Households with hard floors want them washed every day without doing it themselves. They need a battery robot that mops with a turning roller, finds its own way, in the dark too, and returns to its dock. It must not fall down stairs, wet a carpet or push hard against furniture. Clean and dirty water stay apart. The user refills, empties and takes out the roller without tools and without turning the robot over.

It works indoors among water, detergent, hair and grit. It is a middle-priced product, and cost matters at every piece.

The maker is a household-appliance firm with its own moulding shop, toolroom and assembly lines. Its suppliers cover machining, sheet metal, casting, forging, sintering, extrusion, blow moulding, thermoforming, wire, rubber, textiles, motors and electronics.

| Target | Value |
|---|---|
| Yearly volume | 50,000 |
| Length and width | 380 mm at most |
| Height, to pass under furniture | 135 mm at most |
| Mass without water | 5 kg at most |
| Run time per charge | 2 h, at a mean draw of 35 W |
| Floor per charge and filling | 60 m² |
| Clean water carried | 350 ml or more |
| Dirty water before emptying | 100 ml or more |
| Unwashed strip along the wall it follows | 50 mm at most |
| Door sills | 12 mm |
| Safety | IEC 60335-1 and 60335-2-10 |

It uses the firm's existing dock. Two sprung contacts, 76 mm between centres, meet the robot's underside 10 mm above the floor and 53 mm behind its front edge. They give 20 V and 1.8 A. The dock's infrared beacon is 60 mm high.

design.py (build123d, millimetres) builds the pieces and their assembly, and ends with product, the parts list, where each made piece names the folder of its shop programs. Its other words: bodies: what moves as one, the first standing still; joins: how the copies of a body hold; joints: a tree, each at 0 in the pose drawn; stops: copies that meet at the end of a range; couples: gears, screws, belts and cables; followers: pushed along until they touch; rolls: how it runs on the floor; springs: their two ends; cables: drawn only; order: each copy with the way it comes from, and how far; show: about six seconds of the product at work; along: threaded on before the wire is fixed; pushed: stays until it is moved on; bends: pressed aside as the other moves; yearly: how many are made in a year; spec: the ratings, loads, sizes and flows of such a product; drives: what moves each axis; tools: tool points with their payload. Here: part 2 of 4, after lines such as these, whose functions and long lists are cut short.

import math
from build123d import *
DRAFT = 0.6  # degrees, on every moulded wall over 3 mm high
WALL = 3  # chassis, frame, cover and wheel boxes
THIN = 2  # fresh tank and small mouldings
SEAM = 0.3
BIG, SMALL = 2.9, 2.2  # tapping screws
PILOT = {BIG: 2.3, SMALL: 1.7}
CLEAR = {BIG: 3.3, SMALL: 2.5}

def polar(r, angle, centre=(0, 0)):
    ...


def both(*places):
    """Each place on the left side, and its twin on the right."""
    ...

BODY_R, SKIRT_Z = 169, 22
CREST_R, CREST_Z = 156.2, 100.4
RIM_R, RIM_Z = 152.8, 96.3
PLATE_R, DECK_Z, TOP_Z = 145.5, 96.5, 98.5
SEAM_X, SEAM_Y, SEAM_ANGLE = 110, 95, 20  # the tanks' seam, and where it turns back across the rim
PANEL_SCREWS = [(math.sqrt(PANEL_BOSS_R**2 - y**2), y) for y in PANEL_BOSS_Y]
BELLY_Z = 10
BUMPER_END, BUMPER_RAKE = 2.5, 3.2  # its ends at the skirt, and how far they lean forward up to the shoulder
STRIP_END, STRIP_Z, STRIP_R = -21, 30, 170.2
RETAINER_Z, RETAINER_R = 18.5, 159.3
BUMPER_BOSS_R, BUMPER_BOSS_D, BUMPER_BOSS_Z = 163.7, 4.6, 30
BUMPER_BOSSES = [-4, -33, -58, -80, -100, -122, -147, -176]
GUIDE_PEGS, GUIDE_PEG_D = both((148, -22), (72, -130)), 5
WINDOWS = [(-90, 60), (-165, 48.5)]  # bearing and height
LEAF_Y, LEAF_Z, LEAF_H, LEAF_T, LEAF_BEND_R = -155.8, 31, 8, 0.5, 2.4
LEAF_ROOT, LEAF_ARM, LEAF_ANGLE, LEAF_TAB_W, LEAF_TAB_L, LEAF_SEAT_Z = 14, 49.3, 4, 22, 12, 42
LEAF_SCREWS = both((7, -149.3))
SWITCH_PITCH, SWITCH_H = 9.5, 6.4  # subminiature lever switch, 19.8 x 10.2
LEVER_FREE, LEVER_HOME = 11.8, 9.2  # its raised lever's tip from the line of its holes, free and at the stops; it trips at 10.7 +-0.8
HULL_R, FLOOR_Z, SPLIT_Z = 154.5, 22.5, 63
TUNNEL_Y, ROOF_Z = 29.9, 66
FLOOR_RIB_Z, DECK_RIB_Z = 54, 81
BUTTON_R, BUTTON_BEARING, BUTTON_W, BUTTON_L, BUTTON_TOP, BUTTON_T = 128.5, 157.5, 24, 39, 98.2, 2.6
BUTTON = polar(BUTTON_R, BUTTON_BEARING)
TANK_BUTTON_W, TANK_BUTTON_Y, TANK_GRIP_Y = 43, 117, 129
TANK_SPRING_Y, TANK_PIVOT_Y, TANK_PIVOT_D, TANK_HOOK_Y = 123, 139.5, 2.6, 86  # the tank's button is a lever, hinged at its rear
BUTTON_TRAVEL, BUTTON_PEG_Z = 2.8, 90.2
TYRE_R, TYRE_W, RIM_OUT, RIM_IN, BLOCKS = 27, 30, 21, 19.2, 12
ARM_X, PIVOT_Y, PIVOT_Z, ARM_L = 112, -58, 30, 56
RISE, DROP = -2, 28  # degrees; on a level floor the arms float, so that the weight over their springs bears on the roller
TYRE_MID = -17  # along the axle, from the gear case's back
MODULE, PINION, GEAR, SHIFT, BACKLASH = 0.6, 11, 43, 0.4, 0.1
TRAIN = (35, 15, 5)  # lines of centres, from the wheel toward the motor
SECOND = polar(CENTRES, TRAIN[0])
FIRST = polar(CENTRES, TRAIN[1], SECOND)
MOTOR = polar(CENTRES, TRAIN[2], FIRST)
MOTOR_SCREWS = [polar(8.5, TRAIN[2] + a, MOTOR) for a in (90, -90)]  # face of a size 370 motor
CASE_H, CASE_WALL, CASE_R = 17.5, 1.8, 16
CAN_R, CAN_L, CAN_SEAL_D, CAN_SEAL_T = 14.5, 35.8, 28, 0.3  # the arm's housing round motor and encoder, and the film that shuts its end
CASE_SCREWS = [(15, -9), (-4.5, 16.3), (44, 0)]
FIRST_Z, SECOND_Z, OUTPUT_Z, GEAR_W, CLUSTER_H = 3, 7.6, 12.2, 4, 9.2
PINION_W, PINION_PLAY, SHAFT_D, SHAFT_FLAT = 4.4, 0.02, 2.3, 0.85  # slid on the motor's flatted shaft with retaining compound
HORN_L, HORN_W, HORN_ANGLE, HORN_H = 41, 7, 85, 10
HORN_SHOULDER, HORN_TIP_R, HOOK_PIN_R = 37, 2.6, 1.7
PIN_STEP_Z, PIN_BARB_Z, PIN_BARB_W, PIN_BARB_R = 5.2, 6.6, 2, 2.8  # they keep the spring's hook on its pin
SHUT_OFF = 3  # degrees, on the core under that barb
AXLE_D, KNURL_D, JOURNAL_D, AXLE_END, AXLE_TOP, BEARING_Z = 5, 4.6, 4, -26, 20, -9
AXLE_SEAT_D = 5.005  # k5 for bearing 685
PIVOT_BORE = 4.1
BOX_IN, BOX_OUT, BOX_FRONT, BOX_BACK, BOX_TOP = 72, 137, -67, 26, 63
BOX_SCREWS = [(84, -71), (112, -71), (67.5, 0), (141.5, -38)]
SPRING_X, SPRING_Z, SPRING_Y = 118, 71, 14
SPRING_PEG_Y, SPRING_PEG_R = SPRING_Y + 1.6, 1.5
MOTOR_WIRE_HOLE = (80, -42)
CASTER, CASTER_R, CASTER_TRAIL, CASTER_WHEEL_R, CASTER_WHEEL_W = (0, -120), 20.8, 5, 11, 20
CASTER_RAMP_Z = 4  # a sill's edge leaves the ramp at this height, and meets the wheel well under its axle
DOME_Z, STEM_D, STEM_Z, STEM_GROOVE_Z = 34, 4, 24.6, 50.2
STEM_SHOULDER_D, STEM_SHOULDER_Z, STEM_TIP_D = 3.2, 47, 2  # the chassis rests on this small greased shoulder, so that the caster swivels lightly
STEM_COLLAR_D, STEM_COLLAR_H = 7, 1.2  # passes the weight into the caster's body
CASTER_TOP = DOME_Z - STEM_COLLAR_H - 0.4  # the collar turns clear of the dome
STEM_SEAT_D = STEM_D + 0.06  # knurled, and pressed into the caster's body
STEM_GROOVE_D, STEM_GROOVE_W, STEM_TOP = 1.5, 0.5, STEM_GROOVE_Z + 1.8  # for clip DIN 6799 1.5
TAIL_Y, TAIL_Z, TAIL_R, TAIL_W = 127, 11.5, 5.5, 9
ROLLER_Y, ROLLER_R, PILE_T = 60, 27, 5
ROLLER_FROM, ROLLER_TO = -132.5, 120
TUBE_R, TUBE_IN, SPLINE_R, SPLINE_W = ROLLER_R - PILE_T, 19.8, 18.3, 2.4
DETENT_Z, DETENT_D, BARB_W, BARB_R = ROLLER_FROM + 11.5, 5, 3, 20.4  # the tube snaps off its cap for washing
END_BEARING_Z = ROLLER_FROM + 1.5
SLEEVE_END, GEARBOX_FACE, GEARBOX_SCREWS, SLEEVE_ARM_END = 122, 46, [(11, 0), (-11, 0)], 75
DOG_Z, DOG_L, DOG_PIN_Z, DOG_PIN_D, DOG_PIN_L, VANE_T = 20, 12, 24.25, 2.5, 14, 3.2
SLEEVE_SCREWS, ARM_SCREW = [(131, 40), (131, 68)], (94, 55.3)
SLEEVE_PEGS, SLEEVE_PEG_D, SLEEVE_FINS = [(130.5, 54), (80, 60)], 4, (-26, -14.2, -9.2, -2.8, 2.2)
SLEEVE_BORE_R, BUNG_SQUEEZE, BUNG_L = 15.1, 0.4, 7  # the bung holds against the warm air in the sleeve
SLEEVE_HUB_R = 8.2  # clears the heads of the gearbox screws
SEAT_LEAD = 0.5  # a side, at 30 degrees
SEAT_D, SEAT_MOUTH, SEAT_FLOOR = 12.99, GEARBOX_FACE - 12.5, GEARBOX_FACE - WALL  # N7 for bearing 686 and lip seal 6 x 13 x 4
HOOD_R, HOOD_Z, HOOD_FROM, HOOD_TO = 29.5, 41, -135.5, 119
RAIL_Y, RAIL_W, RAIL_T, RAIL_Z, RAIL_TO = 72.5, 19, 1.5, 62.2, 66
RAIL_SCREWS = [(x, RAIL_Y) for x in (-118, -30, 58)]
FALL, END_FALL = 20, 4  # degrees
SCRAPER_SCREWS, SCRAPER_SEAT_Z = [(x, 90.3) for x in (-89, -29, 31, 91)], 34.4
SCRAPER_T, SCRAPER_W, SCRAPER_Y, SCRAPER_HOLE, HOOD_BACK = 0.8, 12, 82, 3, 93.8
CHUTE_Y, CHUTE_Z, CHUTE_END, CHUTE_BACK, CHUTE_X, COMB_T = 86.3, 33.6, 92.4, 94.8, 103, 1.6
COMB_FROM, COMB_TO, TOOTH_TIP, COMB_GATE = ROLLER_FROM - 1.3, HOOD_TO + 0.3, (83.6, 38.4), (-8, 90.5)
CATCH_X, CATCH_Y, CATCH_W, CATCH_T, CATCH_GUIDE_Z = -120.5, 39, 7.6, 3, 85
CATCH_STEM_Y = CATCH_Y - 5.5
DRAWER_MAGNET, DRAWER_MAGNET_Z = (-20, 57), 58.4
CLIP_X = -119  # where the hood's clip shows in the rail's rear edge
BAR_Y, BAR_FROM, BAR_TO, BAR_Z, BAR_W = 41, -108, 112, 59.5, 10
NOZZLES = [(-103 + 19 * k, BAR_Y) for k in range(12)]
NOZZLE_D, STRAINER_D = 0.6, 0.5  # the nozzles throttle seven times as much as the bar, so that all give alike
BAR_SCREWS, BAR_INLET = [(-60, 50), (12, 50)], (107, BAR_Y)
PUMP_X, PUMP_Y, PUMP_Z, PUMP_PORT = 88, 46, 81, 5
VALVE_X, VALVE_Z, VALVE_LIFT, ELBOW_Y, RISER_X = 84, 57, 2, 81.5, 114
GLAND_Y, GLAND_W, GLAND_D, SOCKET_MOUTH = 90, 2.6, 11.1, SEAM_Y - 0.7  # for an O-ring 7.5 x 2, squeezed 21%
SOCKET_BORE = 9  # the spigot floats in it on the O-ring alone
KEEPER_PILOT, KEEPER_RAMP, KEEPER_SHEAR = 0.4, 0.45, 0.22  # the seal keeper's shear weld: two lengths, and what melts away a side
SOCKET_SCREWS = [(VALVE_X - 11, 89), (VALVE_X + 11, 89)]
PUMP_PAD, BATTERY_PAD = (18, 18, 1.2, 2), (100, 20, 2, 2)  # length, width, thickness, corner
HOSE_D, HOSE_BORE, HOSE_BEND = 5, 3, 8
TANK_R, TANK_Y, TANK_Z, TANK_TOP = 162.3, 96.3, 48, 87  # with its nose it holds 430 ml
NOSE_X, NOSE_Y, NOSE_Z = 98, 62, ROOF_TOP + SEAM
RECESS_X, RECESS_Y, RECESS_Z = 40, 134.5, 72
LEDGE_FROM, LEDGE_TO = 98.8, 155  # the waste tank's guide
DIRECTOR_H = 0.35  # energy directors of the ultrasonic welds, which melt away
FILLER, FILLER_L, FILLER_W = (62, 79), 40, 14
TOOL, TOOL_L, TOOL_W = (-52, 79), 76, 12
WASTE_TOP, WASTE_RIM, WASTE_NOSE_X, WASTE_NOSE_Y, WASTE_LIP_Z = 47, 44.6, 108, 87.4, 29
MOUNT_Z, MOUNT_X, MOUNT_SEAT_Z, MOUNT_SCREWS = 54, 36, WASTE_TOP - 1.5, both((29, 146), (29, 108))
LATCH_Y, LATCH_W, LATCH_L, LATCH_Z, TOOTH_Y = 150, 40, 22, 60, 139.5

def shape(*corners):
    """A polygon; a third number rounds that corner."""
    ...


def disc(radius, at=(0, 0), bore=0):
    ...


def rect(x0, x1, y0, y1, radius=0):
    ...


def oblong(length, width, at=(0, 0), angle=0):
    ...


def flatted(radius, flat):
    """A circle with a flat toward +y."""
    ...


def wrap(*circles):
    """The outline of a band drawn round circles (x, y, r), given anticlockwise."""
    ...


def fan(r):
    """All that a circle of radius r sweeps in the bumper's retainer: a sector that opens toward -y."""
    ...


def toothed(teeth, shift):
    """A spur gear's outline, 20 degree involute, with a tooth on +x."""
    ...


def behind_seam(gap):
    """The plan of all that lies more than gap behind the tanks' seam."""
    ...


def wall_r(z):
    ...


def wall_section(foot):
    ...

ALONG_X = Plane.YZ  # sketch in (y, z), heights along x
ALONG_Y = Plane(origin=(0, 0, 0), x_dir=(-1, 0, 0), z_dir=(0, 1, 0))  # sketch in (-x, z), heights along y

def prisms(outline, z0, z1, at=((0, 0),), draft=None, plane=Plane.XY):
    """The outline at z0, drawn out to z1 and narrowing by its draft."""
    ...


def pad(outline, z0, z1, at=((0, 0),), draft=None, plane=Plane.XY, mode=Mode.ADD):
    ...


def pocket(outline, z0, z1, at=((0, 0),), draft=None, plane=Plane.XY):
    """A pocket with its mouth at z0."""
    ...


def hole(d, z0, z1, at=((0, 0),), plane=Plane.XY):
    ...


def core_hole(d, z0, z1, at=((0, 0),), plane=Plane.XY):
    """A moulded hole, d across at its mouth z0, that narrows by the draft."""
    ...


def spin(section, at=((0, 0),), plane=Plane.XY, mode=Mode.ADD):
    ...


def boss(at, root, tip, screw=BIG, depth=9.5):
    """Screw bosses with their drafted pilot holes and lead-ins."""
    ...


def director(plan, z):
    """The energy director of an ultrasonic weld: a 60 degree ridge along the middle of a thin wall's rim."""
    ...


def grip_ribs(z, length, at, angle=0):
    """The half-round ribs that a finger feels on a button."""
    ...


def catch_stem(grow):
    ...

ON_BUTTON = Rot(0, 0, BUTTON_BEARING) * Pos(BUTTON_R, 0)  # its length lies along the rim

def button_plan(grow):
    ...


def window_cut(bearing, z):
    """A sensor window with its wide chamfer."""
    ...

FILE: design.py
def make_bumper():
    bosses = [polar(BUMPER_BOSS_R, b) for b in BUMPER_BOSSES]
    with BuildPart() as bumper:
        spin(wall_section(SKIRT_Z))
        for window in WINDOWS:
            add(window_cut(*window), mode=Mode.SUBTRACT)
        lean = BUMPER_END - BUMPER_RAKE
        rake = shape((BUMPER_END, SKIRT_Z - 1), (lean, 90, 30), (lean - 2.5, CREST_Z - 1, 2.5), (lean - 7, CREST_Z + 1), (200, CREST_Z + 1), (200, SKIRT_Z - 1))
        pocket(rake, -200, 200, draft=0, plane=ALONG_X)
        for bearing in BUMPER_BOSSES:
            foot = disc(BUMPER_BOSS_D / 2, (BUMPER_BOSS_R, 0)) + rect(BUMPER_BOSS_R, BODY_R - 1.5, -1.6, 1.6)
            pad(Rot(0, 0, bearing) * foot, BUMPER_BOSS_Z, SKIRT_Z)
        core_hole(PILOT[SMALL] + 0.06, SKIRT_Z, BUMPER_BOSS_Z - 1.5, bosses)
    return bumper.part


def make_bumper_strip():
    tongue = SKIRT_Z - 1  # clamped between bumper and retainer
    end = shape((STRIP_END, tongue - 1), (STRIP_END - 0.5, STRIP_Z + 0.01, 4), (-200, STRIP_Z + 0.01), (-200, tongue - 1))
    with BuildPart() as strip:
        spin(shape((166.6, tongue), (STRIP_R, tongue), (STRIP_R - 0.2, STRIP_Z - 0.2, 0.8), (wall_r(STRIP_Z - 0.2), STRIP_Z - 0.2), (BODY_R, SKIRT_Z), (166.6, SKIRT_Z)))
        pad(end, -200, 200, draft=0, plane=ALONG_X, mode=Mode.INTERSECT)
    return strip.part


def make_retainer():
    top = SKIRT_Z - 1
    screws = [polar(BUMPER_BOSS_R, b) for b in BUMPER_BOSSES]
    with BuildPart() as retainer:
        spin(shape((RETAINER_R, RETAINER_Z), (BODY_R - 0.6, RETAINER_Z), (BODY_R, RETAINER_Z + 0.6), (BODY_R, top), (RETAINER_R, top)))
        pad(disc(166.4, bore=160.4), top, SKIRT_Z)
        pad(disc(BODY_R - 0.1, bore=162) & rect(-200, 200, STRIP_END + SEAM, 200), top, SKIRT_Z)
        for x, y in GUIDE_PEGS:  # fan-shaped slots let the bumper float back and sideways, and centre it again under its spring
            arm = Rot(0, 0, math.degrees(math.atan2(y, x))) * rect(math.hypot(x, y), RETAINER_R + 2, -5.5, 5.5)
            pad(arm + Pos(x, y) * fan(GUIDE_PEG_D / 2 + 2.5), RETAINER_Z, top)
        pocket(fan(GUIDE_PEG_D / 2 + 0.05), RETAINER_Z, top, GUIDE_PEGS)
        pocket(rect(-200, 200, BUMPER_END, 200), RETAINER_Z, SKIRT_Z, draft=0)
        hole(4.6, RETAINER_Z, RETAINER_Z + 1.8, screws)
        hole(CLEAR[SMALL], RETAINER_Z, SKIRT_Z, screws)
    return retainer.part


def make_leaf_spring():
    t, r = LEAF_T, LEAF_BEND_R
    tip = polar(LEAF_ARM, LEAF_ANGLE, (LEAF_ROOT, LEAF_Y))
    arm = [(LEAF_ROOT, LEAF_Y, r), tip, polar(t, LEAF_ANGLE - 90, tip), (LEAF_ROOT + t * math.tan(math.radians(LEAF_ANGLE / 2)), LEAF_Y - t, r + t)]
    tab = shape((LEAF_Y, LEAF_Z + 1), (LEAF_Y, LEAF_SEAT_Z, r), (LEAF_Y + LEAF_TAB_L, LEAF_SEAT_Z), (LEAF_Y + LEAF_TAB_L, LEAF_SEAT_Z + t),
        (LEAF_Y - t, LEAF_SEAT_Z + t, r + t), (LEAF_Y - t, LEAF_Z + 1))
    with BuildPart() as leaf:
        pad(shape(*arm, *((-c[0], *c[1:]) for c in arm[::-1])), LEAF_Z, LEAF_Z + LEAF_H, draft=0)
        pad(tab, -LEAF_TAB_W / 2, LEAF_TAB_W / 2, draft=0, plane=ALONG_X)
        hole(CLEAR[BIG], LEAF_SEAT_Z, LEAF_SEAT_Z + t, LEAF_SCREWS)
    return leaf.part


# ---------------------------------------------------------------- wheel modules
# Arm pieces are drawn about the axle: x toward the pivot, z outward. The left ones are mirror images.


def case_plan(inset):
    circles = [(0, 0, CASE_R), (ARM_L, 0, 5.2), (*MOTOR, 13.6), (*FIRST, CASE_R + 0.3), (*CASE_SCREWS[1], 4.4)]
    return wrap(*((x, y, r - inset) for x, y, r in circles))


ON_HORN = Pos(ARM_L, 0) * Rot(0, 0, HORN_ANGLE)  # x runs up the horn, and the spring pulls toward +y


def barb_core():
    """The room under the barb of the horn's pin, which opens through a notch in the horn's tip."""
    return prisms(ON_HORN * Pos(HORN_L, 0) * rect(-PIN_BARB_W / 2, PIN_BARB_W / 2, -HORN_W / 2, 0), PIN_BARB_Z, 0, draft=-SHUT_OFF)[0]


def gear_case(mirrored):
    pivot, back = (ARM_L, 0), BOX_IN + WALL + 0.4 - ARM_X
    to_motor = Pos(*pivot) * Rot(0, 0, math.degrees(math.atan2(MOTOR[1], MOTOR[0] - ARM_L)))
    horn = lambda inset: ON_HORN * rect(10 + inset, HORN_SHOULDER - inset, inset - HORN_W / 2, HORN_W / 2 - inset)
    tip = oblong(6 + 2 * HORN_TIP_R, 2 * HORN_TIP_R, (HORN_L - 3, 0))
    with BuildPart() as case:
        pad(case_plan(0), 0, CASE_H)
        pad(horn(0), 0, HORN_H)
        pad(disc(RIM_IN - 0.6), 0, THIN)
        pocket(case_plan(CASE_WALL + 0.2), CASE_H, THIN)
        pocket(horn(2) - case_plan(-0.2), HORN_H, THIN)
        # the horn's tip works the drop switch, and its pin takes the spring's hook between a step and a barb
        pad(ON_HORN * tip, 0, 2.4)
        pad(ON_HORN * disc(HOOK_PIN_R, (HORN_L, 0)), 2.4, HORN_H)
        pad(ON_HORN * (tip & rect(HORN_SHOULDER - 1, 2 * HORN_L, -HORN_W, HOOK_PIN_R - 0.3)), 2.4, PIN_STEP_Z)
        pad(ON_HORN * Pos(HORN_L, 0) * rect(-PIN_BARB_W / 2, PIN_BARB_W / 2, -PIN_BARB_R, 0, 0.5), PIN_BARB_Z, HORN_H)
        add(barb_core() - prisms(ON_HORN * disc(HOOK_PIN_R - 0.05, (HORN_L, 0)), PIN_BARB_Z, 0), mode=Mode.SUBTRACT)
        # labyrinth ring and bearing seat; the cover, through the axle, keeps the bearing on its shoulder
        pad(disc(RIM_IN - 0.6, bore=RIM_IN - 2.3), 0, -5, draft=1.5)
        pad(disc(7.9), 0, BEARING_Z - 1.5, draft=2)
        pocket(disc(5.75), THIN, BEARING_Z + 5, draft=2)
        hole(10.96, BEARING_Z + 5, BEARING_Z)  # bearing 685
        hole(8.6, BEARING_Z, BEARING_Z - 1.5)
        # the motor's housing keeps the tyre's spray off it; a web ties it to the pivot sleeve, and its plug fills a notch on top
        pad(disc(CAN_R, MOTOR) + to_motor * rect(0, 8, -2.6, 2.6), 0, -CAN_L)
        pocket(disc(CAN_R - 1.75, MOTOR), -CAN_L, 0)
        pocket(Pos(*MOTOR) * Rot(0, 0, TRAIN[2]) * rect(-6.25, 6.25, 8, 16), -CAN_L, 5.1 - CAN_L)
        # pivot sleeve, cored wide where it only spaces the arm
        pad(disc(4.2, pivot), THIN, BOX_OUT - WALL - 0.4 - ARM_X)
        pad(disc(4.7, pivot), 0, back)
        pocket(disc(2.8, pivot), back, -4)
        hole(PIVOT_BORE, -4, CASE_H + 6, [pivot])  # drilled
        # gear pins, motor and cover screws
        pad(disc(2.5, FIRST), -1.5, FIRST_Z - 0.1)
        pad(disc(2.6, SECOND), THIN, SECOND_Z - 0.1, draft=2)
        hole(1.98, 0, FIRST_Z, [FIRST])
        hole(1.98, 2.6, SECOND_Z, [SECOND])
        hole(6.5, 0, THIN, [MOTOR])
        hole(CLEAR[BIG], 0, THIN, MOTOR_SCREWS)
        pad(disc(2.8), THIN, CASE_H, CASE_SCREWS)
        core_hole(PILOT[SMALL] + 0.08, CASE_H, 3.5, CASE_SCREWS)
        if mirrored:
            mirror(about=Plane.YZ, mode=Mode.REPLACE)
    return case.part


def gear_cover(mirrored):
    top = CASE_H + THIN
    with BuildPart() as cover:
        pad(case_plan(0.2) - disc(4.3, (ARM_L, 0)) - rect(ARM_L, 70, -10, 4.2), CASE_H, top)
        spin(shape((0, top), (5.6, top), (4.7, top + THIN, 0.8), (0, top + THIN)))
        pad(disc(2.5, FIRST), CASE_H, FIRST_Z + CLUSTER_H + 0.2)
        pad(disc(2.5, SECOND), CASE_H, SECOND_Z + CLUSTER_H + 0.2)
        pad(disc(3.6), CASE_H, OUTPUT_Z + 5)
        hole(2.05, FIRST_Z + CLUSTER_H, 16.3, [FIRST])
        hole(2.05, SECOND_Z + CLUSTER_H, 18.6, [SECOND])
        hole(JOURNAL_D + 0.15, OUTPUT_Z, AXLE_TOP + 0.3)
        hole(CLEAR[SMALL], CASE_H, top, CASE_SCREWS)
        if mirrored:
            mirror(about=Plane.YZ, mode=Mode.REPLACE)
    return cover.part


def make_right_gear_case():
    return gear_case(False)


def make_left_gear_case():
    return gear_case(True)


def make_right_gear_cover():
    return gear_cover(False)


def make_left_gear_cover():
    return gear_cover(True)


def make_motor_seal():
    with BuildPart() as film:
        pad(disc(CAN_SEAL_D / 2), 0, CAN_SEAL_T)
    return film.part


def make_pinion():
    with BuildPart() as pinion:
        pad(toothed(PINION, SHIFT), 0, PINION_W, draft=0)
        pocket(flatted(SHAFT_D / 2 + PINION_PLAY, SHAFT_FLAT + PINION_PLAY), 0, PINION_W, draft=0)
    return pinion.part


def make_cluster_gear():
    with BuildPart() as gear:
        pad(toothed(GEAR, -SHIFT), 0, GEAR_W, draft=0)
        pad(toothed(PINION, SHIFT), GEAR_W, CLUSTER_H, draft=0)
        pocket(disc(10, bore=2.8), 0, 1)
        pocket(disc(10, bore=4.4), GEAR_W, GEAR_W - 1)
        hole(2.1, 0, CLUSTER_H)
    return gear.part


def make_output_gear():
    width = 4.8
    with BuildPart() as gear:
        pad(toothed(GEAR, -SHIFT), 0, width, draft=0)
        pocket(disc(10, bore=4.8), 0, 1.2)
        pocket(disc(10, bore=4.8), width, width - 1.2)
        hole(KNURL_D - 0.04, 0, width)
    return gear.part


def axle_profile(stock=0):
    """(r, z) from its wheel end, with stock on the bearing's seat."""
    r, knurl, journal, seat = AXLE_D / 2, KNURL_D / 2, JOURNAL_D / 2, AXLE_SEAT_D / 2 + stock
    collar, step = BEARING_Z + 5, OUTPUT_Z + 4.8
    wheel_end = [(0, AXLE_END), (knurl - 0.4, AXLE_END), (knurl, AXLE_END + 0.8), (knurl, BEARING_Z - 1.5), (seat, BEARING_Z - 0.5), (seat, collar)]
    gear_end = [(r, OUTPUT_Z), (knurl, OUTPUT_Z), (knurl, step - 0.3), (journal, step), (journal, AXLE_TOP - 0.3), (journal - 0.3, AXLE_TOP), (0, AXLE_TOP)]
    return [*wheel_end, (3.4, collar), (3.4, collar + 2), (r, collar + 2), *gear_end]


def make_axle():
    with BuildPart() as axle:
        spin(shape(*axle_profile()))
    return axle.part


def rim_plan(grow, stretch=0):
    """The rim's outside, with the six ribs that key the tyre."""
    return disc(RIM_OUT + grow - stretch) + [Rot(0, 0, 60 * k) * rect(RIM_OUT - 1, RIM_OUT + 1 + grow, -1.2 - grow, 1.2 + grow) for k in range(6)]


def rim_bead(height):
    """The bead round the middle of the rim that keeps the tyre from walking off."""
    flank = [(RIM_OUT - 0.6, 1.4), (RIM_OUT + height - 0.1, 0.8)]
    return shape(*((r, TYRE_MID - z) for r, z in flank), (RIM_OUT + height, TYRE_MID), *((r, TYRE_MID + z) for r, z in flank[::-1]))


def make_wheel_hub():
    with BuildPart() as hub:
        for way in (1, -1):
            face = TYRE_MID + way * TYRE_W / 2
            pad(rim_plan(0.15), TYRE_MID, face)
            pocket(disc(RIM_IN), face, TYRE_MID + way)
        spin(rim_bead(0.95))
        pad(disc(4.8), TYRE_MID, BEARING_Z - 2)
        pad(disc(4.8), TYRE_MID, AXLE_END)
        pad(disc(3.45), BEARING_Z - 2, BEARING_Z, draft=1)
        for k in range(3):
            pad(Rot(0, 0, 60 * k) * rect(-RIM_IN - 0.5, RIM_IN + 0.5, -0.7, 0.7), TYRE_MID - 1, AXLE_END + 2)
        hole(KNURL_D - 0.04, TYRE_MID - 2.8, TYRE_MID + 2.8)
        core_hole(AXLE_D + 0.2, BEARING_Z, TYRE_MID + 2.8)
        core_hole(KNURL_D + 0.2, AXLE_END, TYRE_MID - 2.8)
    return hub.part


def make_hub_cap():
    face = TYRE_MID - TYRE_W / 2
    with BuildPart() as cap:
        pad(disc(RIM_IN - 0.06), face, face + 3)
        pocket(disc(RIM_IN - 1.5), face + 3, face + 1.5)
    return cap.part


def make_tyre():
    """Two rows of staggered, siped blocks; the sidewalls have a ring of small pockets."""
    pitch, groove, sipe = 360 / BLOCKS, 2.6, 0.55
    notches = lambda turn: [Rot(0, 0, turn + pitch * k) * rect(TYRE_R - 1.6, 30, -groove / 2, groove / 2) for k in range(BLOCKS)]
    sipes = lambda turn: [Rot(0, 0, turn + pitch * k + a) * shape((TYRE_R - sipe, 0), (TYRE_R + sipe, -0.8), (TYRE_R + sipe, 0.8)) for k in range(BLOCKS) for a in (9, 15, 21)]
    pockets = Sketch([Rot(0, 0, pitch * (k + 0.5) / 2) * rect(22.9, 24.3, -1.7, 1.7) for k in range(2 * BLOCKS)])
    with BuildPart() as tyre:
        for way, turn in ((1, 0), (-1, pitch / 2)):
            face = TYRE_MID + way * TYRE_W / 2
            pad(disc(TYRE_R) - rim_plan(-0.1, 0.35) - notches(turn) - sipes(turn), TYRE_MID, face, draft=0)
            pocket(pockets, face, face - way * 2.5)
        spin(rim_bead(0.35), mode=Mode.SUBTRACT)
    return tyre.part


def arm_point(place, drop=0):
    """(y, z) of a place on the arm, with the wheel dropped by so many degrees."""
    slope = -math.degrees(math.asin((PIVOT_Z - TYRE_R) / ARM_L)) - drop
    return polar(place[1], slope + 90, polar(ARM_L - place[0], slope, (PIVOT_Y, PIVOT_Z)))


def horn_point(along, behind=0, drop=0):
    return arm_point(polar(behind, HORN_ANGLE + 90, polar(along, HORN_ANGLE, (ARM_L, 0))), drop)


DROP_SWITCH = (103.5, horn_point(HORN_L, 0, DROP)[0] + HORN_TIP_R + LEVER_HOME)


def box_plan(inset, back):
    return shape((BOX_IN + inset, back), (BOX_IN + inset, BOX_FRONT + inset, 5 - inset), (BOX_OUT - inset, BOX_FRONT + inset, 5 - inset), (BOX_OUT - inset, back))


def wheel_box(mirrored):
    ceiling, ears = BOX_TOP - WALL, FLOOR_Z - THIN
    with BuildPart() as box:
        pad(box_plan(0, BOX_BACK), FLOOR_Z, BOX_TOP)
        pocket(box_plan(WALL, BOX_BACK + 5), FLOOR_Z, ceiling)
        for x, y in BOX_SCREWS:
            toward = (0, 1) if y < BOX_FRONT else (1, 0) if x < BOX_IN else (-1, 0)
            pad(oblong(18, 8, (x + 5 * toward[0], y + 5 * toward[1]), 90 * toward[1]) - box_plan(WALL, BOX_BACK), FLOOR_Z, ears)
        hole(CLEAR[BIG], ears, FLOOR_Z, BOX_SCREWS)
        hole(3.96, BOX_IN - 1, BOX_OUT + 1, [(PIVOT_Y, PIVOT_Z)], ALONG_X)
        # the slot's end stops the horn's shoulder, and the pad the arm's crown
        pocket(rect(ARM_X - 0.5, ARM_X + HORN_H + 0.5, BOX_FRONT - 1, horn_point(HORN_SHOULDER, HORN_W / 2, DROP)[0]), BOX_TOP, ceiling - 14)
        pad(rect(ARM_X, ARM_X + 8, -34, -26), ceiling, arm_point(FIRST, RISE)[1] + CASE_R + 0.3)
        # the spring's hook lies on the post, round a peg that ends just under a rib of the upper frame
        pad(rect(-4, 4, 0, 3.2) + rect(-1, 1, 0, 10), BOX_TOP, SPRING_Z - 0.5, [(SPRING_X, SPRING_Y)])
        pad(disc(SPRING_PEG_R, (SPRING_X, SPRING_PEG_Y)), SPRING_Z - 0.5, DECK_RIB_Z - 0.4)
        # switch bosses and the motor lead's hole
        switch = [(DROP_SWITCH[0] + way * SWITCH_PITCH / 2, DROP_SWITCH[1]) for way in (1, -1)]
        pad(disc(2.5), ceiling, BOX_TOP - 7, switch)
        core_hole(PILOT[SMALL] + 0.06, BOX_TOP, BOX_TOP - 7, switch)
        pocket(oblong(18, 8, MOTOR_WIRE_HOLE, 90), BOX_TOP, ceiling)
        if mirrored:
            mirror(about=Plane.YZ, mode=Mode.REPLACE)
    return box.part


def make_left_wheel_box():
    return wheel_box(False)


def make_right_wheel_box():
    return wheel_box(True)


# ---------------------------------------------------------------- caster and tail wheel


def snap_slot(d, y, z, reach):
    """The keyhole into which a wheel's pin snaps from below."""
    pocket(disc(d / 2 + 0.02, (y, z)) + shape((y - d / 2 + 0.2, z), (y + d / 2 - 0.2, z), (y + d / 2 + 0.4, 0), (y - d / 2 - 0.4, 0)), -reach, reach, draft=0, plane=ALONG_X)


def make_caster_body():
    base, r, y = BELLY_Z + 0.5, CASTER_WHEEL_R, CASTER_TRAIL
    bay = lambda grow: rect(-CASTER_WHEEL_W / 2 - grow, CASTER_WHEEL_W / 2 + grow, y - r - grow, y + r + grow, 4.5 + grow)
    with BuildPart() as body:
        spin(shape((0, base), (CASTER_R - 0.3, base, 1.8), (CASTER_R, 27), (CASTER_R - 1.8, 27), (CASTER_R - 2.1, base + THIN), (0, base + THIN)))
        pad((bay(2.6) + rect(-12.6, 12.6, y, 25)) & disc(CASTER_R - 1), base + THIN, STEM_Z + 3)
        pad(rect(-16.5, 16.5, y - 3.2, y + 3.2, 1), base, r - 3)
        pad(rect(-16.5, 16.5, y - 3.2, y + 3.2, 1), base + THIN, r + 3.3)
        # three runners ahead of the wheel form a ramp that slides up a sill
        ramp = prisms(shape((2.8 - CASTER_R, base), (y - r - 1.8, CASTER_RAMP_Z), (y - r, CASTER_RAMP_Z), (y - r, base + 1), (2.8 - CASTER_R, base + 1)), -10, 10, draft=0, plane=ALONG_X)[0]
        add([runner & ramp for runner in prisms(rect(-1, 1, -CASTER_R, y - r - 1), base + 1, CASTER_RAMP_Z, [(-4, 0), (0, 0), (4, 0)])])
        pocket(bay(0.8), r - 3, STEM_Z + 1)
        pad(disc(5), STEM_Z + 3, CASTER_TOP)
        hole(STEM_D, STEM_Z, CASTER_TOP)  # drilled
        snap_slot(3, y, r, 14.2)
    return body.part


def barrel(r, end_r, width, bore):
    """The section of a crowned wheel with a plain bore."""
    half = width / 2
    with BuildSketch() as section:
        with BuildLine():
            ThreePointArc((end_r, -half), (r, 0), (end_r, half))
            Polyline((end_r, half), (bore / 2, half), (bore / 2, -half), (end_r, -half))
        make_face()
    return section.sketch


def make_caster_wheel():
    half = CASTER_WHEEL_W / 2
    with BuildPart() as wheel:
        spin(barrel(CASTER_WHEEL_R, 8.4, CASTER_WHEEL_W, 3))
        for way in (1, -1):
            pocket(disc(7, bore=3.4), way * half, way)
            core_hole(3.42, way * half, 0)
    return wheel.part


def make_tail_wheel():
    with BuildPart() as wheel:
        spin(barrel(TAIL_R, TAIL_R - 1, TAIL_W, 3.2))
    return wheel.part


def stem_profile():
    r, seat, collar, tip = STEM_D / 2, STEM_SEAT_D / 2, STEM_COLLAR_D / 2, STEM_TIP_D / 2
    collar_top = CASTER_TOP + STEM_COLLAR_H
    return [(0, STEM_Z), (seat - 0.3, STEM_Z), (seat, STEM_Z + 0.6), (seat, CASTER_TOP), (collar, CASTER_TOP), (collar, collar_top), (r, collar_top),
        (r, STEM_SHOULDER_Z - 0.7), (STEM_SHOULDER_D / 2, STEM_SHOULDER_Z), (tip, STEM_SHOULDER_Z), (tip, STEM_TOP - 0.3), (tip - 0.3, STEM_TOP), (0, STEM_TOP)]


def make_caster_stem():
    with BuildPart() as stem:
        spin(shape(*stem_profile()))
        pocket(disc(3, bore=STEM_GROOVE_D / 2), STEM_GROOVE_Z, STEM_GROOVE_Z + STEM_GROOVE_W)
    return stem.part


# ---------------------------------------------------------------- roller
# Pieces on the roller's axis are drawn about it: x to the rear, y up, z along the robot's x.


def splines(grow):
    return [Rot(0, 0, 90 + 120 * k) * rect(SPLINE_R - grow, TUBE_IN + 0.5 + grow, -SPLINE_W / 2 - grow, SPLINE_W / 2 + grow) for k in range(3)]


def tube_section():
    return disc(TUBE_R - 0.05, bore=TUBE_IN) + splines(0)


def make_roller_tube():
    with BuildPart() as tube:
        pad(tube_section(), ROLLER_FROM, ROLLER_TO, draft=0)
        hole(DETENT_D, -TUBE_R, TUBE_R, [(0, DETENT_Z)], ALONG_X)
    return tube.part


def make_roller_pile():
    with BuildPart() as pile:
        pad(disc(ROLLER_R, bore=TUBE_R), ROLLER_FROM, ROLLER_TO, draft=0)
    return pile.part


def make_roller_cap():
    face, z = ROLLER_FROM - WALL, DETENT_Z
    gaps = rect(-25, 25, -3.6, 3.6)
    with BuildPart() as cap:
        pad(disc(25), ROLLER_FROM, face)
        # the plug, its two sprung arms with their ramped barbs, and the bearing's hub
        pad(disc(TUBE_IN - 0.1, bore=SPLINE_R - 2) - splines(0.3) - gaps, ROLLER_FROM, ROLLER_FROM + 8, draft=1)
        pad(rect(-0.85, 0.85, -2.2, 2.2), ROLLER_FROM, z + 2.5, both((TUBE_IN - 1.05, 0)))
        for side in (1, -1):
            barb = shape((side * 19, z - 2.6), (side * BARB_R, z - 1.2), (side * BARB_R, z - 0.2), (side * 19, z + 2))
            pad(barb, -BARB_W / 2, BARB_W / 2, draft=0, plane=ALONG_Y)
        pad(disc(8.6), ROLLER_FROM, END_BEARING_Z + 5)
        hole(12.96, END_BEARING_Z + 5, END_BEARING_Z)  # bearing 686
        pocket(disc(6.48 + SEAT_LEAD), END_BEARING_Z + 5, END_BEARING_Z + 4, draft=30)
        pocket(disc(5.2), face, END_BEARING_Z, draft=2)
    return cap.part


def make_end_carrier():
    inner, top = HOOD_FROM - SEAM, RAIL_Z - ROLLER_R
    outer = inner - WALL
    tip = END_BEARING_Z + 4.9
    ears = [(-x, y - ROLLER_Y) for x, y in PANEL_SCREWS]
    with BuildPart() as carrier:
        pad(disc(22) + shape((-22, 0), (22, 0), (22, top), (-27, top), (-27, 20)), inner, outer)
        spin(shape((20.5, outer), (19.5, outer - 3, 1.5), (17.5, outer - 3), (17.5, outer)))
        # the stub on which a screw clamps the bearing
        pad(disc(4), inner, END_BEARING_Z, draft=1.5)
        pad(disc(2.98), END_BEARING_Z, tip, draft=0)
        core_hole(PILOT[BIG] + 0.08, tip, tip - 10)
        # the shelf that is screwed under the rail
        plan = shape((outer, -26.8), (ears[0][0] - 4, -26.5), (ears[0][0] - 4, -18), (ears[1][0] - 4, 6), (outer, 16))
        add(prisms(plan, top, top - 3, plane=SHELF)[0] & prisms(rect(-40, 40, top - 3, top), outer, outer - 25)[0])
        hole(CLEAR[BIG], top, top - 3, ears, SHELF)
    return carrier.part


def arch(r):
    return disc(r, (ROLLER_Y, ROLLER_R)) & rect(0, 120, HOOD_Z, 100)


ON_SCRAPER = Pos(0, SCRAPER_Y, HOOD_Z) * Rot(-FALL, 0, 0)  # y runs down the scraper's top from its edge


def scraper_slab(z0, z1):
    """All between two heights over the scraper's top."""
    return ON_SCRAPER * prisms(rect(-150, 150, -10, 30), z0, z1, draft=0)[0]

def make_hood():
    r = HOOD_R + THIN
    seat = rect(-0.7, 0.7, 86.9, HOOD_BACK - 0.5)
    with BuildPart() as hood:
        pad(arch(r), HOOD_FROM, HOOD_TO, draft=0, plane=ALONG_X)
        pad(rect(HOOD_FROM, HOOD_TO, ROLLER_Y + 20, HOOD_BACK), HOOD_Z, HOOD_Z + THIN)
        boss(RAIL_SCREWS, HOOD_Z + THIN, RAIL_Z, SMALL, 6)
        pad(disc(SMALL + 0.35), HOOD_Z + THIN, HOOD_Z + 5, SCRAPER_SCREWS)
        pad(disc(3.6, DRAWER_MAGNET), HOOD_Z + 12, DRAWER_MAGNET_Z + 3)
        hole(5.1, DRAWER_MAGNET_Z + 3, DRAWER_MAGNET_Z, [DRAWER_MAGNET])
        pad(rect(HOOD_FROM + 3, RAIL_TO - 2, RAIL_Y - 0.8, RAIL_Y + 0.8), HOOD_Z + THIN, RAIL_Z)
        core_hole(PILOT[SMALL] + 0.1, RAIL_Z, RAIL_Z - 6, RAIL_SCREWS)
        # slanted gutters lead splashes toward the middle
        crown = prisms(arch(r + 1.6), HOOD_FROM, HOOD_TO, draft=0, plane=ALONG_X)[0]
        for y0, y1, x1 in ((75, 85, -55), (80, 86, -85)):
            add(prisms(shape((HOOD_FROM + 2, y0), (x1, y1), (x1, y1 + 1.6), (HOOD_FROM + 2, y0 + 1.6)), HOOD_Z + 1, RAIL_Z)[0] & crown)
        pocket(arch(HOOD_R), HOOD_FROM, HOOD_TO, draft=0, plane=ALONG_X)
        pocket(oblong(12, 6), RAIL_Z, HOOD_Z, NOZZLES, 1)  # under the nozzles
        pad(rect(HOOD_FROM, HOOD_TO, 0, 120), HOOD_Z, RAIL_Z + 1, mode=Mode.INTERSECT)
        # the clip that stands in the rail's notch
        pad(rect(CLIP_X - 5, CLIP_X + 5, RAIL_Y + RAIL_W / 2 - 2.2, RAIL_Y + RAIL_W / 2 - 0.2), HOOD_Z + 9, RAIL_Z + RAIL_T)
        # ribs and bosses that give the scraper its fall
        seats = prisms(seat, HOOD_Z, HOOD_Z - 6, [(x, 0) for x in range(-125, 116, 12) if x not in dict(SCRAPER_SCREWS)]) + prisms(disc(SMALL + 0.35), HOOD_Z, HOOD_Z - 6, SCRAPER_SCREWS)
        add([solid & scraper_slab(0, 10) for solid in seats])
        core_hole(PILOT[SMALL] + 0.12, HOOD_Z + 5, HOOD_Z - 5, SCRAPER_SCREWS)
    return hood.part


DRAWER_SCREWS = [(-x, y) for x, y in PANEL_SCREWS]


def rail_outline():
    """Corners of the stamped rail, with the notch that the catch enters."""
    front, back = RAIL_Y - RAIL_W / 2, RAIL_Y + RAIL_W / 2
    (x0, y0), (x1, y1) = DRAWER_SCREWS
    notch = [(CATCH_X - 4.5, CATCH_Y, 0.8), (CATCH_X - 4.5, CATCH_Y + 8, 0.8), (CATCH_X + 4.2, CATCH_Y + 8, 0.8), (CATCH_X + 4.2, CATCH_Y, 0.8)]
    clip = [(CLIP_X + 5.4, back, 0.8), (CLIP_X + 5.4, back - 2.6, 0.8), (CLIP_X - 5.4, back - 2.6, 0.8), (CLIP_X - 5.4, back, 0.8)]
    return [(RAIL_TO, front + 2, 1), (RAIL_TO, back - 2, 1), (RAIL_TO - 6, back, 1), *clip, (-138, back, 3), (x1 - 4.8, y1 + 2, 3), (x0 - 5, y0, 3), (x0 - 3.5, y0 - 5, 2),
        (-130, y0 - 5, 1), (-130, CATCH_Y, 1), *notch, (-111, CATCH_Y, 1), (-111, front, 2), (RAIL_TO - 6, front, 1)]


def make_hood_rail():
    with BuildPart() as rail:
        pad(shape(*rail_outline()), RAIL_Z, RAIL_Z + RAIL_T)
        hole(CLEAR[BIG], RAIL_Z, RAIL_Z + RAIL_T, DRAWER_SCREWS)
        hole(CLEAR[SMALL], RAIL_Z, RAIL_Z + RAIL_T, RAIL_SCREWS)
    return rail.part


def scraper_holes():
    return [(x, (y - SCRAPER_Y) / math.cos(math.radians(FALL)) + 0.15) for x, y in SCRAPER_SCREWS]


def make_scraper():
    """Its rounded edge wrings the pile; the water runs down its underside and drips off its back."""
    with BuildPart() as scraper:
        pad(rect(ROLLER_FROM, HOOD_TO - 1, 0, SCRAPER_W, 1), -SCRAPER_T, 0)
        hole(SCRAPER_HOLE, -SCRAPER_T, 0, scraper_holes())
    return scraper.part


def chute(x):
    """(y, z) of the chute's lip, which skims the pile, and the height of its floor at the back."""
    rise, fall = max(abs(x) - CHUTE_X, 0) * math.tan(math.radians(END_FALL)), math.tan(math.radians(FALL))
    lip = CHUTE_Y - 0.3 * rise
    return lip, CHUTE_Z + rise + (CHUTE_Y - lip) * fall, CHUTE_Z + rise - (CHUTE_END - CHUTE_Y) * fall


def along_chute(section, start=COMB_FROM, end=COMB_TO):
    """A section, made from the chute's sizes at each place, run from end to end."""
    stations = [start, *(x for x in (-CHUTE_X, CHUTE_X) if start < x < end), end]
    return Solid.make_loft([Wire.make_polygon([(x, y, z) for y, z in section(*chute(x))]) for x in stations], ruled=True)


def make_hair_comb():
    """A chute under the scraper, with the comb's teeth standing on it. It spills over the waste tank's lip; beyond the mouth it is a gutter."""
    t, (tip_y, tip_z), under = COMB_T, TOOTH_TIP, scraper_slab(-20, -SCRAPER_T)
    floor = lambda y, z, low: [(y, z), (y, z - t), (CHUTE_END, low - t), (CHUTE_BACK, low - t), (CHUTE_BACK, low), (CHUTE_END, low)]
    back_wall = lambda y, z, low: [(CHUTE_BACK - t, low), (CHUTE_BACK, low), (CHUTE_BACK - 0.1, tip_z), (CHUTE_BACK - t + 0.1, tip_z)]
    end_wall = lambda y, z, low: [(y, z), (CHUTE_END, low), (CHUTE_BACK - t, low), (CHUTE_BACK - t, low + 2.9), (y, z + 1)]
    with BuildPart() as comb:
        add([along_chute(floor), along_chute(back_wall)])
        add([along_chute(end_wall, x, x + 1.2) for x in (COMB_FROM, COMB_TO - 1.2)])
        pocket(rect(-CHUTE_X, CHUTE_X, CHUTE_END, 100), WASTE_LIP_Z, HOOD_Z, draft=-DRAFT)
        for x in (x for x in range(-125, 116, 6) if x not in dict(SCRAPER_SCREWS)):
            y, z, low = chute(x)
            side = prisms(shape((y, z - 0.4), (90, low + 0.4), (89.9, HOOD_Z), (tip_y, HOOD_Z), (tip_y, tip_z)), x - 1, x + 1, draft=0, plane=ALONG_X)[0]
            add(side & prisms(rect(x - t / 2, x + t / 2, 80, 95), low, HOOD_Z)[0] & under)
        for x in range(-131, -110, 4):  # ribs stiffen the end that overhangs its screws
            low, foot = chute(x)[2] - t / 2, chute(0)[2] - t
            pad(shape((88.5, low + 1.4), (88.7, foot), (CHUTE_BACK - 0.4, foot), (CHUTE_BACK - 0.2, low), (CHUTE_END, low)), x - 0.7, x + 0.7, plane=ALONG_X)
        pad(disc(1.6, COMB_GATE), chute(0)[2] + 0.1, chute(0)[2] - t)  # gate pad
        # the screws' heads lie in wells, out of the stream
        above = along_chute(lambda y, z, low: [(y, z - t), (CHUTE_END, low - t), (CHUTE_BACK, low - t), (CHUTE_BACK, HOOD_Z), (y, HOOD_Z)], -CHUTE_X, CHUTE_X)
        add([solid & above & under for solid in prisms(disc(3.3), WASTE_LIP_Z, HOOD_Z, SCRAPER_SCREWS)])
        core_hole(4.5, WASTE_LIP_Z, SCRAPER_SEAT_Z, SCRAPER_SCREWS)
        core_hole(CLEAR[SMALL] + 0.1, HOOD_Z, SCRAPER_SEAT_Z, SCRAPER_SCREWS)
    return comb.part


def make_roller_button():
    top, skirt, ceiling = BUTTON_TOP, DECK_Z - WALL - 1.5, BUTTON_TOP - BUTTON_T
    with BuildPart() as button:
        pad(button_plan(0), skirt, top, draft=1)
        pocket(button_plan(-1.8), skirt, ceiling, draft=1)
        pocket(ON_BUTTON * oblong(BUTTON_L - 3, BUTTON_W - 3, angle=90), top, top - 0.6, draft=60)
        grip_ribs(top - 0.6, 22, [polar(BUTTON_R + way * 3.5, BUTTON_BEARING) for way in (1, -1)], BUTTON_BEARING + 90)
        # tabs under the deck, the spring's peg and the catch's socket
        for way in (1, -1):
            pad(ON_BUTTON * Pos(0, way * (BUTTON_L / 2 + 0.1)) * rect(-3, 3, -1.4, 1.4), skirt, DECK_Z - WALL, draft=1)
        pad(disc(2, BUTTON), ceiling, BUTTON_PEG_Z)
        pad(catch_stem(1.7) & button_plan(-0.6), ceiling, top - 9, draft=1)
        pocket(catch_stem(0.1), top - 9, ceiling)
    return button.part


def make_drawer_catch():
    """Drawn in (y, z), along x. Its ramped tooth stands up into a notch of the drawer's rail."""
    front, back, tip = CATCH_STEM_Y, CATCH_STEM_Y + CATCH_T, CATCH_Y + 4
    top, tooth, foot = BUTTON_TOP - BUTTON_T, RAIL_Z + THIN, RAIL_Z - 2.3
    with BuildPart() as catch:
        pad(rect(front, tip, foot, tooth), CATCH_W / 2, -CATCH_W / 2)
        pocket(shape((-CATCH_W / 2, RAIL_Z - 0.3), (2.6, tooth), (-CATCH_W / 2, tooth)), -tip, -front, draft=0, plane=Plane(origin=(0, 0, 0), x_dir=(0, 0, 1), z_dir=(-1, 0, 0)))
        pad(rect(front, back, foot, top), CATCH_W / 2, -CATCH_W / 2)
    return catch.part


SHELF = Plane(origin=(0, 0, 0), x_dir=(0, 0, 1), z_dir=(0, 1, 0))  # the robot's plan, on a piece that is drawn about the roller's axis
SHELF_Z = ROOF_Z - ROLLER_R


def on_shelf(*places):
    return [(x, y - ROLLER_Y) for x, y in places]


def sleeve_holes():
    """The holes through the sleeve's shelf, and those through its arm. The arm's peg has a slot, which takes up the mouldings' scatter."""
    screw, (near, far) = on_shelf(ARM_SCREW)[0], on_shelf(*SLEEVE_PEGS)
    shelf = Sketch([*(disc(CLEAR[BIG] / 2, place) for place in on_shelf(*SLEEVE_SCREWS)), disc(SLEEVE_PEG_D / 2 + 0.08, near)])
    arm = Sketch([disc(1.27, screw), oblong(SLEEVE_PEG_D + 1, SLEEVE_PEG_D + 0.16, far)])
    return [prisms(plan, SHELF_Z, SHELF_Z - depth, plane=SHELF) for plan, depth in ((shelf, 3.2), (arm, 6.2))]


def make_motor_sleeve():
    """Two pegs 50 apart set it, and screws at both ends of that length hold it to the roof."""
    top, face, end, outer = SHELF_Z, GEARBOX_FACE, SLEEVE_END, SLEEVE_SCREWS[0][0] + 4.5
    rib = ARM_SCREW[1] - ROLLER_Y
    with BuildPart() as sleeve:
        pad(disc(19) + shape((-19, 0), (19, 0), (14, top), (-27, top), (-27, 18)), end, end + WALL)
        pad(disc(17.3), end, face - WALL)
        pad(rect(-27, 13, top - 3, top), end + WALL, outer)
        pad(rect(-0.9, 0.9, 19, top - 2), end + WALL, outer, [(x, 0) for x in SLEEVE_FINS], 1.8)
        pad(rect(-10, 7, top - 3.6, top), end, SLEEVE_ARM_END)  # leads the roller's pressure into the roof, under the bulkhead
        pad(rect(rib - 2.8, rib + 2.8, top - 6, top - 2, 1), end, ARM_SCREW[0] - 4)
        pocket(disc(SLEEVE_BORE_R), end + WALL, face)
        pad(disc(SLEEVE_HUB_R), SEAT_FLOOR, SEAT_MOUTH, draft=1.5)
        hole(SEAT_D, SEAT_MOUTH, SEAT_FLOOR)
        pocket(disc(SEAT_D / 2 + SEAT_LEAD), SEAT_MOUTH, SEAT_MOUTH + 1, draft=30)
        pocket(disc(5.4), face, SEAT_FLOOR, draft=2)
        hole(2.8, face, face - WALL, GEARBOX_SCREWS)
        for pins in sleeve_holes():
            add(pins, mode=Mode.SUBTRACT)
    return sleeve.part


def make_sleeve_cap():
    """A rubber bung that seals the sleeve and grips the motor's lead."""
    face, lead, r = SLEEVE_END + WALL, [(-8, 0)], SLEEVE_BORE_R + BUNG_SQUEEZE
    with BuildPart() as cap:
        pad(disc(17), face, face + 1.6)
        pad(disc(r, bore=r - THIN), face, face - BUNG_L)
        chamfer(cap.faces().sort_by(Axis.Z)[0].outer_wire().edges(), 0.6)
        pad(disc(2.8), face, face - 3, lead)
        hole(2.6, face - 3, face + 1.6, lead)
    return cap.part


def make_drive_dog():
    """Three gabled vanes centre the tube and push its splines; a cross pin in the slot drives it."""
    front, back, half, r = DOG_Z, DOG_Z + DOG_L, VANE_T / 2, TUBE_IN - 0.15
    gable = shape((half, back), (half - 0.1, front + 3), (0.3, front), (-0.3, front), (0.1 - half, front + 3), (-half, back))
    vane = prisms(gable, 6, 22, [(SPLINE_W / 2 + 0.1 + half, 0)], 0, ALONG_X)[0].mirror(Plane.XZ)
    with BuildPart() as dog:
        add([Rot(0, 0, 90 + 120 * k) * vane for k in range(3)])
        spin(shape((0, front), (r - 2.5, front), (r - 0.1, front + 3), (r, back), (0, back)), mode=Mode.INTERSECT)
        pad(disc(9), back, front)
        pocket(disc(7.2, bore=5) - rect(-9, 9, -3.3, 3.3), back, front + THIN, draft=1)
        pocket(oblong(DOG_PIN_L + 1.6, DOG_PIN_D + 0.25), back, DOG_PIN_Z - DOG_PIN_D / 2)
        core_hole(6.3, back, front)
    return dog.part


# ---------------------------------------------------------------- water


def bar_plan(inset):
    return rect(BAR_FROM + inset, BAR_TO - inset, BAR_Y - BAR_W / 2 + inset, BAR_Y + BAR_W / 2 - inset, 4 - inset)


def make_water_bar():
    top = ROOF_Z - 1.5
    with BuildPart() as bar:
        pad(bar_plan(0), top, BAR_Z)
        pad(oblong(14, 7, angle=90), top, top - 1.5, [(x, y - 3.5) for x, y in BAR_SCREWS])
        pocket(bar_plan(2), top, BAR_Z + 1.6)
        director(bar_plan, top)
        pad(disc(1.9), BAR_Z, BAR_Z - 2.5, NOZZLES, 5)
        pocket(disc(NOZZLE_D / 2), BAR_Z - 2.5, BAR_Z + 1.6, NOZZLES, -2)
        hole(CLEAR[BIG], top, top - 1.5, BAR_SCREWS)
    return bar.part


def barb(z0, z1, at, plane=Plane.XY):
    """A tapered hose nipple, a little thicker than the hose's bore."""
    pad(disc(HOSE_BORE / 2 + 0.35), z0, z1, [at], 1.5, plane)


def make_bar_lid():
    under = ROOF_Z - 1.5
    with BuildPart() as lid:
        pad(bar_plan(0), under, ROOF_Z)
        pad(oblong(14, 7, angle=90), under, ROOF_Z, [(x, y - 3.5) for x, y in BAR_SCREWS])
        pad(bar_plan(2.1), under, under - 0.8)
        barb(ROOF_Z, ROOF_Z + 6, BAR_INLET)
        hole(1.5, under - 0.8, ROOF_Z + 6, [BAR_INLET])
        hole(CLEAR[BIG], under, ROOF_Z, BAR_SCREWS)
    return lid.part


def make_water_socket():
    """Drawn about the valve's axis; its pin lifts the tank's poppet."""
    mouth, axis = SOCKET_MOUTH, [(0, 0)]
    with BuildPart() as socket:
        spin(shape((0, ELBOW_Y - 3.5), (3.6, ELBOW_Y - 3.5), (4, ELBOW_Y + 2), (6.2, 85), (7.3, 89.5), (7.3, mouth), (0, mouth)), axis, ALONG_Y)
        pad(oblong(29, 7, (0, SOCKET_SCREWS[0][1])), -1, 1)
        barb(3, 12, (ELBOW_Y, 0), ALONG_X)
        core_hole(GLAND_D + 0.04, mouth, GLAND_Y, axis, ALONG_Y)
        pocket(disc(SOCKET_BORE / 2), GLAND_Y, 86.5, axis, plane=ALONG_Y)
        pocket(disc(2.2) - rect(0.4, 3, -3, 3), 86.5, ELBOW_Y - 1.5, axis, plane=ALONG_Y)
        pad(rect(0.4, 1.6, -0.8, 0.8), 86.5, 88.5, axis, plane=ALONG_Y)
        hole(1.5, 0, 12, [(ELBOW_Y, 0)], ALONG_X)
        hole(CLEAR[BIG], -1, 1, [(x - VALVE_X, y) for x, y in SOCKET_SCREWS])
    return socket.part


def make_seal_keeper():
    """Its pilot centres it in the gland; the band behind the ramp melts into the bore as the horn sinks it flush."""
    nose, bore, pilot, band = GLAND_Y + GLAND_W, SOCKET_BORE / 2, GLAND_D / 2 - 0.03, GLAND_D / 2 + KEEPER_SHEAR
    with BuildPart() as keeper:
        spin(shape((bore, nose), (pilot, nose), (pilot, nose + KEEPER_PILOT), (band, nose + KEEPER_PILOT + KEEPER_RAMP), (band, SOCKET_MOUTH), (bore, SOCKET_MOUTH)))
    return keeper.part


# Keeper, valve body and strainer are drawn along z, which is the robot's y.
SEAT_Y, VALVE_END = TANK_Y + 1, 113


def make_valve_body():
    seat = TANK_Y + 0.3
    ridge = lambda r, z: [(r + DIRECTOR_H, z), (r, z + DIRECTOR_H), (r - DIRECTOR_H, z)]  # energy directors toward tank and strainer
    with BuildPart() as body:
        spin(shape((2.25, 87.2), (3.5, 87.2), (3.95, 88.2), (4, TANK_Y - 1.6), (7, TANK_Y - 1.6), (7, seat), *ridge(6.3, seat), (5.5, seat), (5.3, VALVE_END),
            *ridge(4.65, VALVE_END), (4, VALVE_END), (3.8, SEAT_Y), (1.85, SEAT_Y)))
    return body.part


def make_poppet():
    """Drawn along y. Its O-ring, of 50 Shore, lies in the groove under the head."""
    head = SEAT_Y + VALVE_LIFT + 1.5
    stem = [(0, 88.5), (1.3, 88.5), (1.3, head - 2.8), (1.6, head - 2.3), (1.6, head - 1.55), (1.28, head - 1.55), (1.28, head)]
    with BuildPart() as poppet:
        spin(shape(*stem, (2.9, head), (2.9, head + 1.5), (1.7, head + 1.5), (1.7, head + 4), (0, head + 4)), plane=ALONG_Y)
        pad(rect(-3.65, 3.65, head, head + 1.5), -0.5, 0.5)
    return poppet.part


def make_strainer():
    with BuildPart() as strainer:
        pad(disc(5.3), VALVE_END, VALVE_END + 1.2)
        pad(disc(3.94, bore=2.9), VALVE_END, VALVE_END - 2)
        hole(STRAINER_D, VALVE_END, VALVE_END + 1.2, [(0, 0), *(polar(1.2, 60 * k) for k in range(6)), *(polar(2.6, 30 * k) for k in range(12))])
    return strainer.part


def cushion(length, width, thickness, radius):
    with BuildPart() as sheet:
        pad(rect(-length / 2, length / 2, -width / 2, width / 2, radius), 0, thickness)
    return sheet.part


def make_pump_pad():
    return cushion(*PUMP_PAD)


def make_battery_pad():
    return cushion(*BATTERY_PAD)


def hose(*points):
    with BuildPart() as tube:
        with BuildLine() as path:
            FilletPolyline(*points, radius=HOSE_BEND)
        with BuildSketch(Plane(origin=points[0], z_dir=Vector(points[1]) - Vector(points[0]))):
            Circle(HOSE_D / 2)
            Circle(HOSE_BORE / 2, mode=Mode.SUBTRACT)
        sweep(path=path.line)
    return tube.part


def make_suction_hose():
    y = PUMP_Y + PUMP_PORT
    return hose((VALVE_X + 5.5, ELBOW_Y, VALVE_Z), (RISER_X, ELBOW_Y, VALVE_Z), (RISER_X, ELBOW_Y, PUMP_Z), (RISER_X, y, PUMP_Z), (PUMP_X + 1, y, PUMP_Z))


def make_feed_hose():
    return hose((PUMP_X + 1, BAR_Y, PUMP_Z), (*BAR_INLET, PUMP_Z), (*BAR_INLET, ROOF_Z + 0.5))


# ---------------------------------------------------------------- fresh tank


def tank_plan(inset, nose=True):
    plan = disc(TANK_R - inset) & behind_seam(TANK_Y - SEAM_Y + inset)
    return plan + rect(inset - NOSE_X, NOSE_X - inset, NOSE_Y + inset, TANK_Y + 10, 5 - inset) if nose else plan


def recess_plan(grow, front=RECESS_Y):
    edge = lambda y: RECESS_X + grow + (y - RECESS_Y) / 100
    return shape(*((side * edge(y), y) for side, y in ((-1, front - grow), (1, front - grow), (1, 175), (-1, 175))))


def tank_recess():
    """The room under the tank for the waste tank's latch, and the low channel ahead of it."""
    return prisms(recess_plan(0), TANK_Z, RECESS_Z)[0] + prisms(recess_plan(0, LEDGE_FROM), TANK_Z, MOUNT_Z + 0.4)[0]


def make_fresh_tank():
    with BuildPart() as tank:
        pad(tank_plan(0), TANK_TOP, NOSE_Z)
        pad(tank_plan(0, False), TANK_TOP, TANK_Z)
        pocket(tank_plan(THIN), TANK_TOP, NOSE_Z + THIN)
        pocket(tank_plan(THIN, False), TANK_TOP, TANK_Z + THIN)
        pad(recess_plan(THIN) & disc(TANK_R - 1), TANK_Z + THIN, RECESS_Z + THIN)
        pad(recess_plan(THIN, LEDGE_FROM + 0.7) & disc(TANK_R - 1), TANK_Z + THIN, MOUNT_Z + 0.4 + THIN)
        add(tank_recess(), mode=Mode.SUBTRACT)
        director(tank_plan, TANK_TOP)
        # ramped ledges that carry the waste tank, and the rib that its latch catches
        ledge = shape((LEDGE_FROM - 1, TANK_Z), (LEDGE_TO, TANK_Z), (LEDGE_TO, TANK_Z + 1.2), (LEDGE_TO - 4, TANK_Z + 3), (LEDGE_FROM - 1, TANK_Z + 3))
        for side in (1, -1):
            pad(ledge, side * (MOUNT_X + SEAM), side * (RECESS_X + 1), draft=0, plane=ALONG_X)
        pad(rect(-7, 7, TOOTH_Y + 0.2, TOOTH_Y + 3), RECESS_Z, LATCH_Z + 1)
        hole(11.1, TANK_Y - 1, TANK_Y + 4, [(-VALVE_X, VALVE_Z)], ALONG_Y)
    return tank.part


def tank_button_plan(grow):
    x = TANK_BUTTON_W / 2 + grow
    return shape((-x, TANK_BUTTON_Y - grow, 10 + grow), (x, TANK_BUTTON_Y - grow, 10 + grow), (x, 160), (-x, 160)) & disc(PLATE_R - SEAM + grow)


TOP_PEGS = both((60, 108))
TANK_PIVOT_Z, TANK_PIVOTS = TANK_TOP + THIN + BUTTON_TRAVEL, both((TANK_BUTTON_W / 2 + 1.5, TANK_PIVOT_Y))


def make_fresh_lid():
    top, pivot = TANK_TOP + THIN, TANK_PIVOT_D / 2
    rear = rect(-200, 200, TANK_Y + 2, 200)
    with BuildPart() as lid:
        pad(tank_plan(0), TANK_TOP, top)
        pad(tank_plan(THIN + 0.1) - tank_plan(THIN + 1.5), TANK_TOP, TANK_TOP - 1.5)
        # ribs under the white wall's flange and the black top
        pad(disc(151, bore=149) & rear & rect(-108, 108, 0, 200), top, RIM_Z - THIN)
        pad((disc(141, bore=139) & rear) + (rect(-200, 200, TANK_Y + 2, TANK_Y + 4) & disc(141)) - tank_button_plan(1) - rect(-6.5, 6.5, 0, 200), top, DECK_Z)
        pad((tank_button_plan(2.3) - tank_button_plan(SEAM) - rect(-6.5, 6.5, 0, 125)) & disc(PLATE_R - 0.5), top, DECK_Z)
        pocket(rect(-2, 2, -pivot - 0.15, pivot + 0.15), DECK_Z, TANK_PIVOT_Z - pivot - 0.05, TANK_PIVOTS)  # forks for the button's trunnions
        pad(disc(3), top, DECK_Z, TOP_PEGS)
        hole(3.2, DECK_Z, top + 1, TOP_PEGS)
        pad(disc(2, (0, TANK_SPRING_Y)), top, top + 1.6)
        # the nose: runners under the deck, filler, and a tray for the cleaning tool
        pad(rect(-1, 1, NOSE_Y + 2, SEAM_Y - 1), top, DECK_Z - WALL - 0.1, both((NOSE_X - 4, 0)))
        pad(oblong(TOOL_L + 3.4, TOOL_W + 3.4, TOOL) - oblong(TOOL_L + 0.4, TOOL_W + 0.4, TOOL), top, top + 3)
        pocket(oblong(FILLER_L, FILLER_W, FILLER), TANK_TOP, top)
    return lid.part


def make_fill_plug():
    top = TANK_TOP + THIN
    with BuildPart() as plug:
        pad(oblong(FILLER_L + 6, FILLER_W + 6, FILLER), top, top + THIN)
        pad(oblong(FILLER_L + 0.6, FILLER_W + 0.6, FILLER), top, top - 4, draft=0)
        pocket(oblong(FILLER_L - 4, FILLER_W - 4, FILLER), top - 4, top)
        pad(oblong(16, 7, (FILLER[0] - FILLER_L / 2 - 3, FILLER[1])), top, top + THIN)
        hole(1.3, top, top + THIN, [FILLER])  # vent
    return plug.part


def make_cleaning_tool():
    base = TANK_TOP + THIN
    with BuildPart() as tool:
        pad(oblong(TOOL_L, TOOL_W, TOOL), base, base + THIN)
        pad(oblong(TOOL_L - 26, 2.4, (TOOL[0] - 8, TOOL[1])), base + THIN, base + 4.1)
        pocket(rect(-0.8, 0.8, 0, TOOL_W), base, base + THIN, [(TOOL[0] + 19 + 3.4 * k, TOOL[1]) for k in range(4)])
    return tool.part


def rear_window():
    return shape((-RECESS_X, TANK_Z - 5), (RECESS_X, TANK_Z - 5), (RECESS_X, RECESS_Z, 14), (-RECESS_X, RECESS_Z, 14))


def make_tank_wall():
    with BuildPart() as wall:
        spin(wall_section(TANK_Z))
        pad(behind_seam(SEAM), TANK_Z, CREST_Z + 1, mode=Mode.INTERSECT)
        pocket(rear_window(), 150, 175, draft=-1, plane=ALONG_Y)
    return wall.part
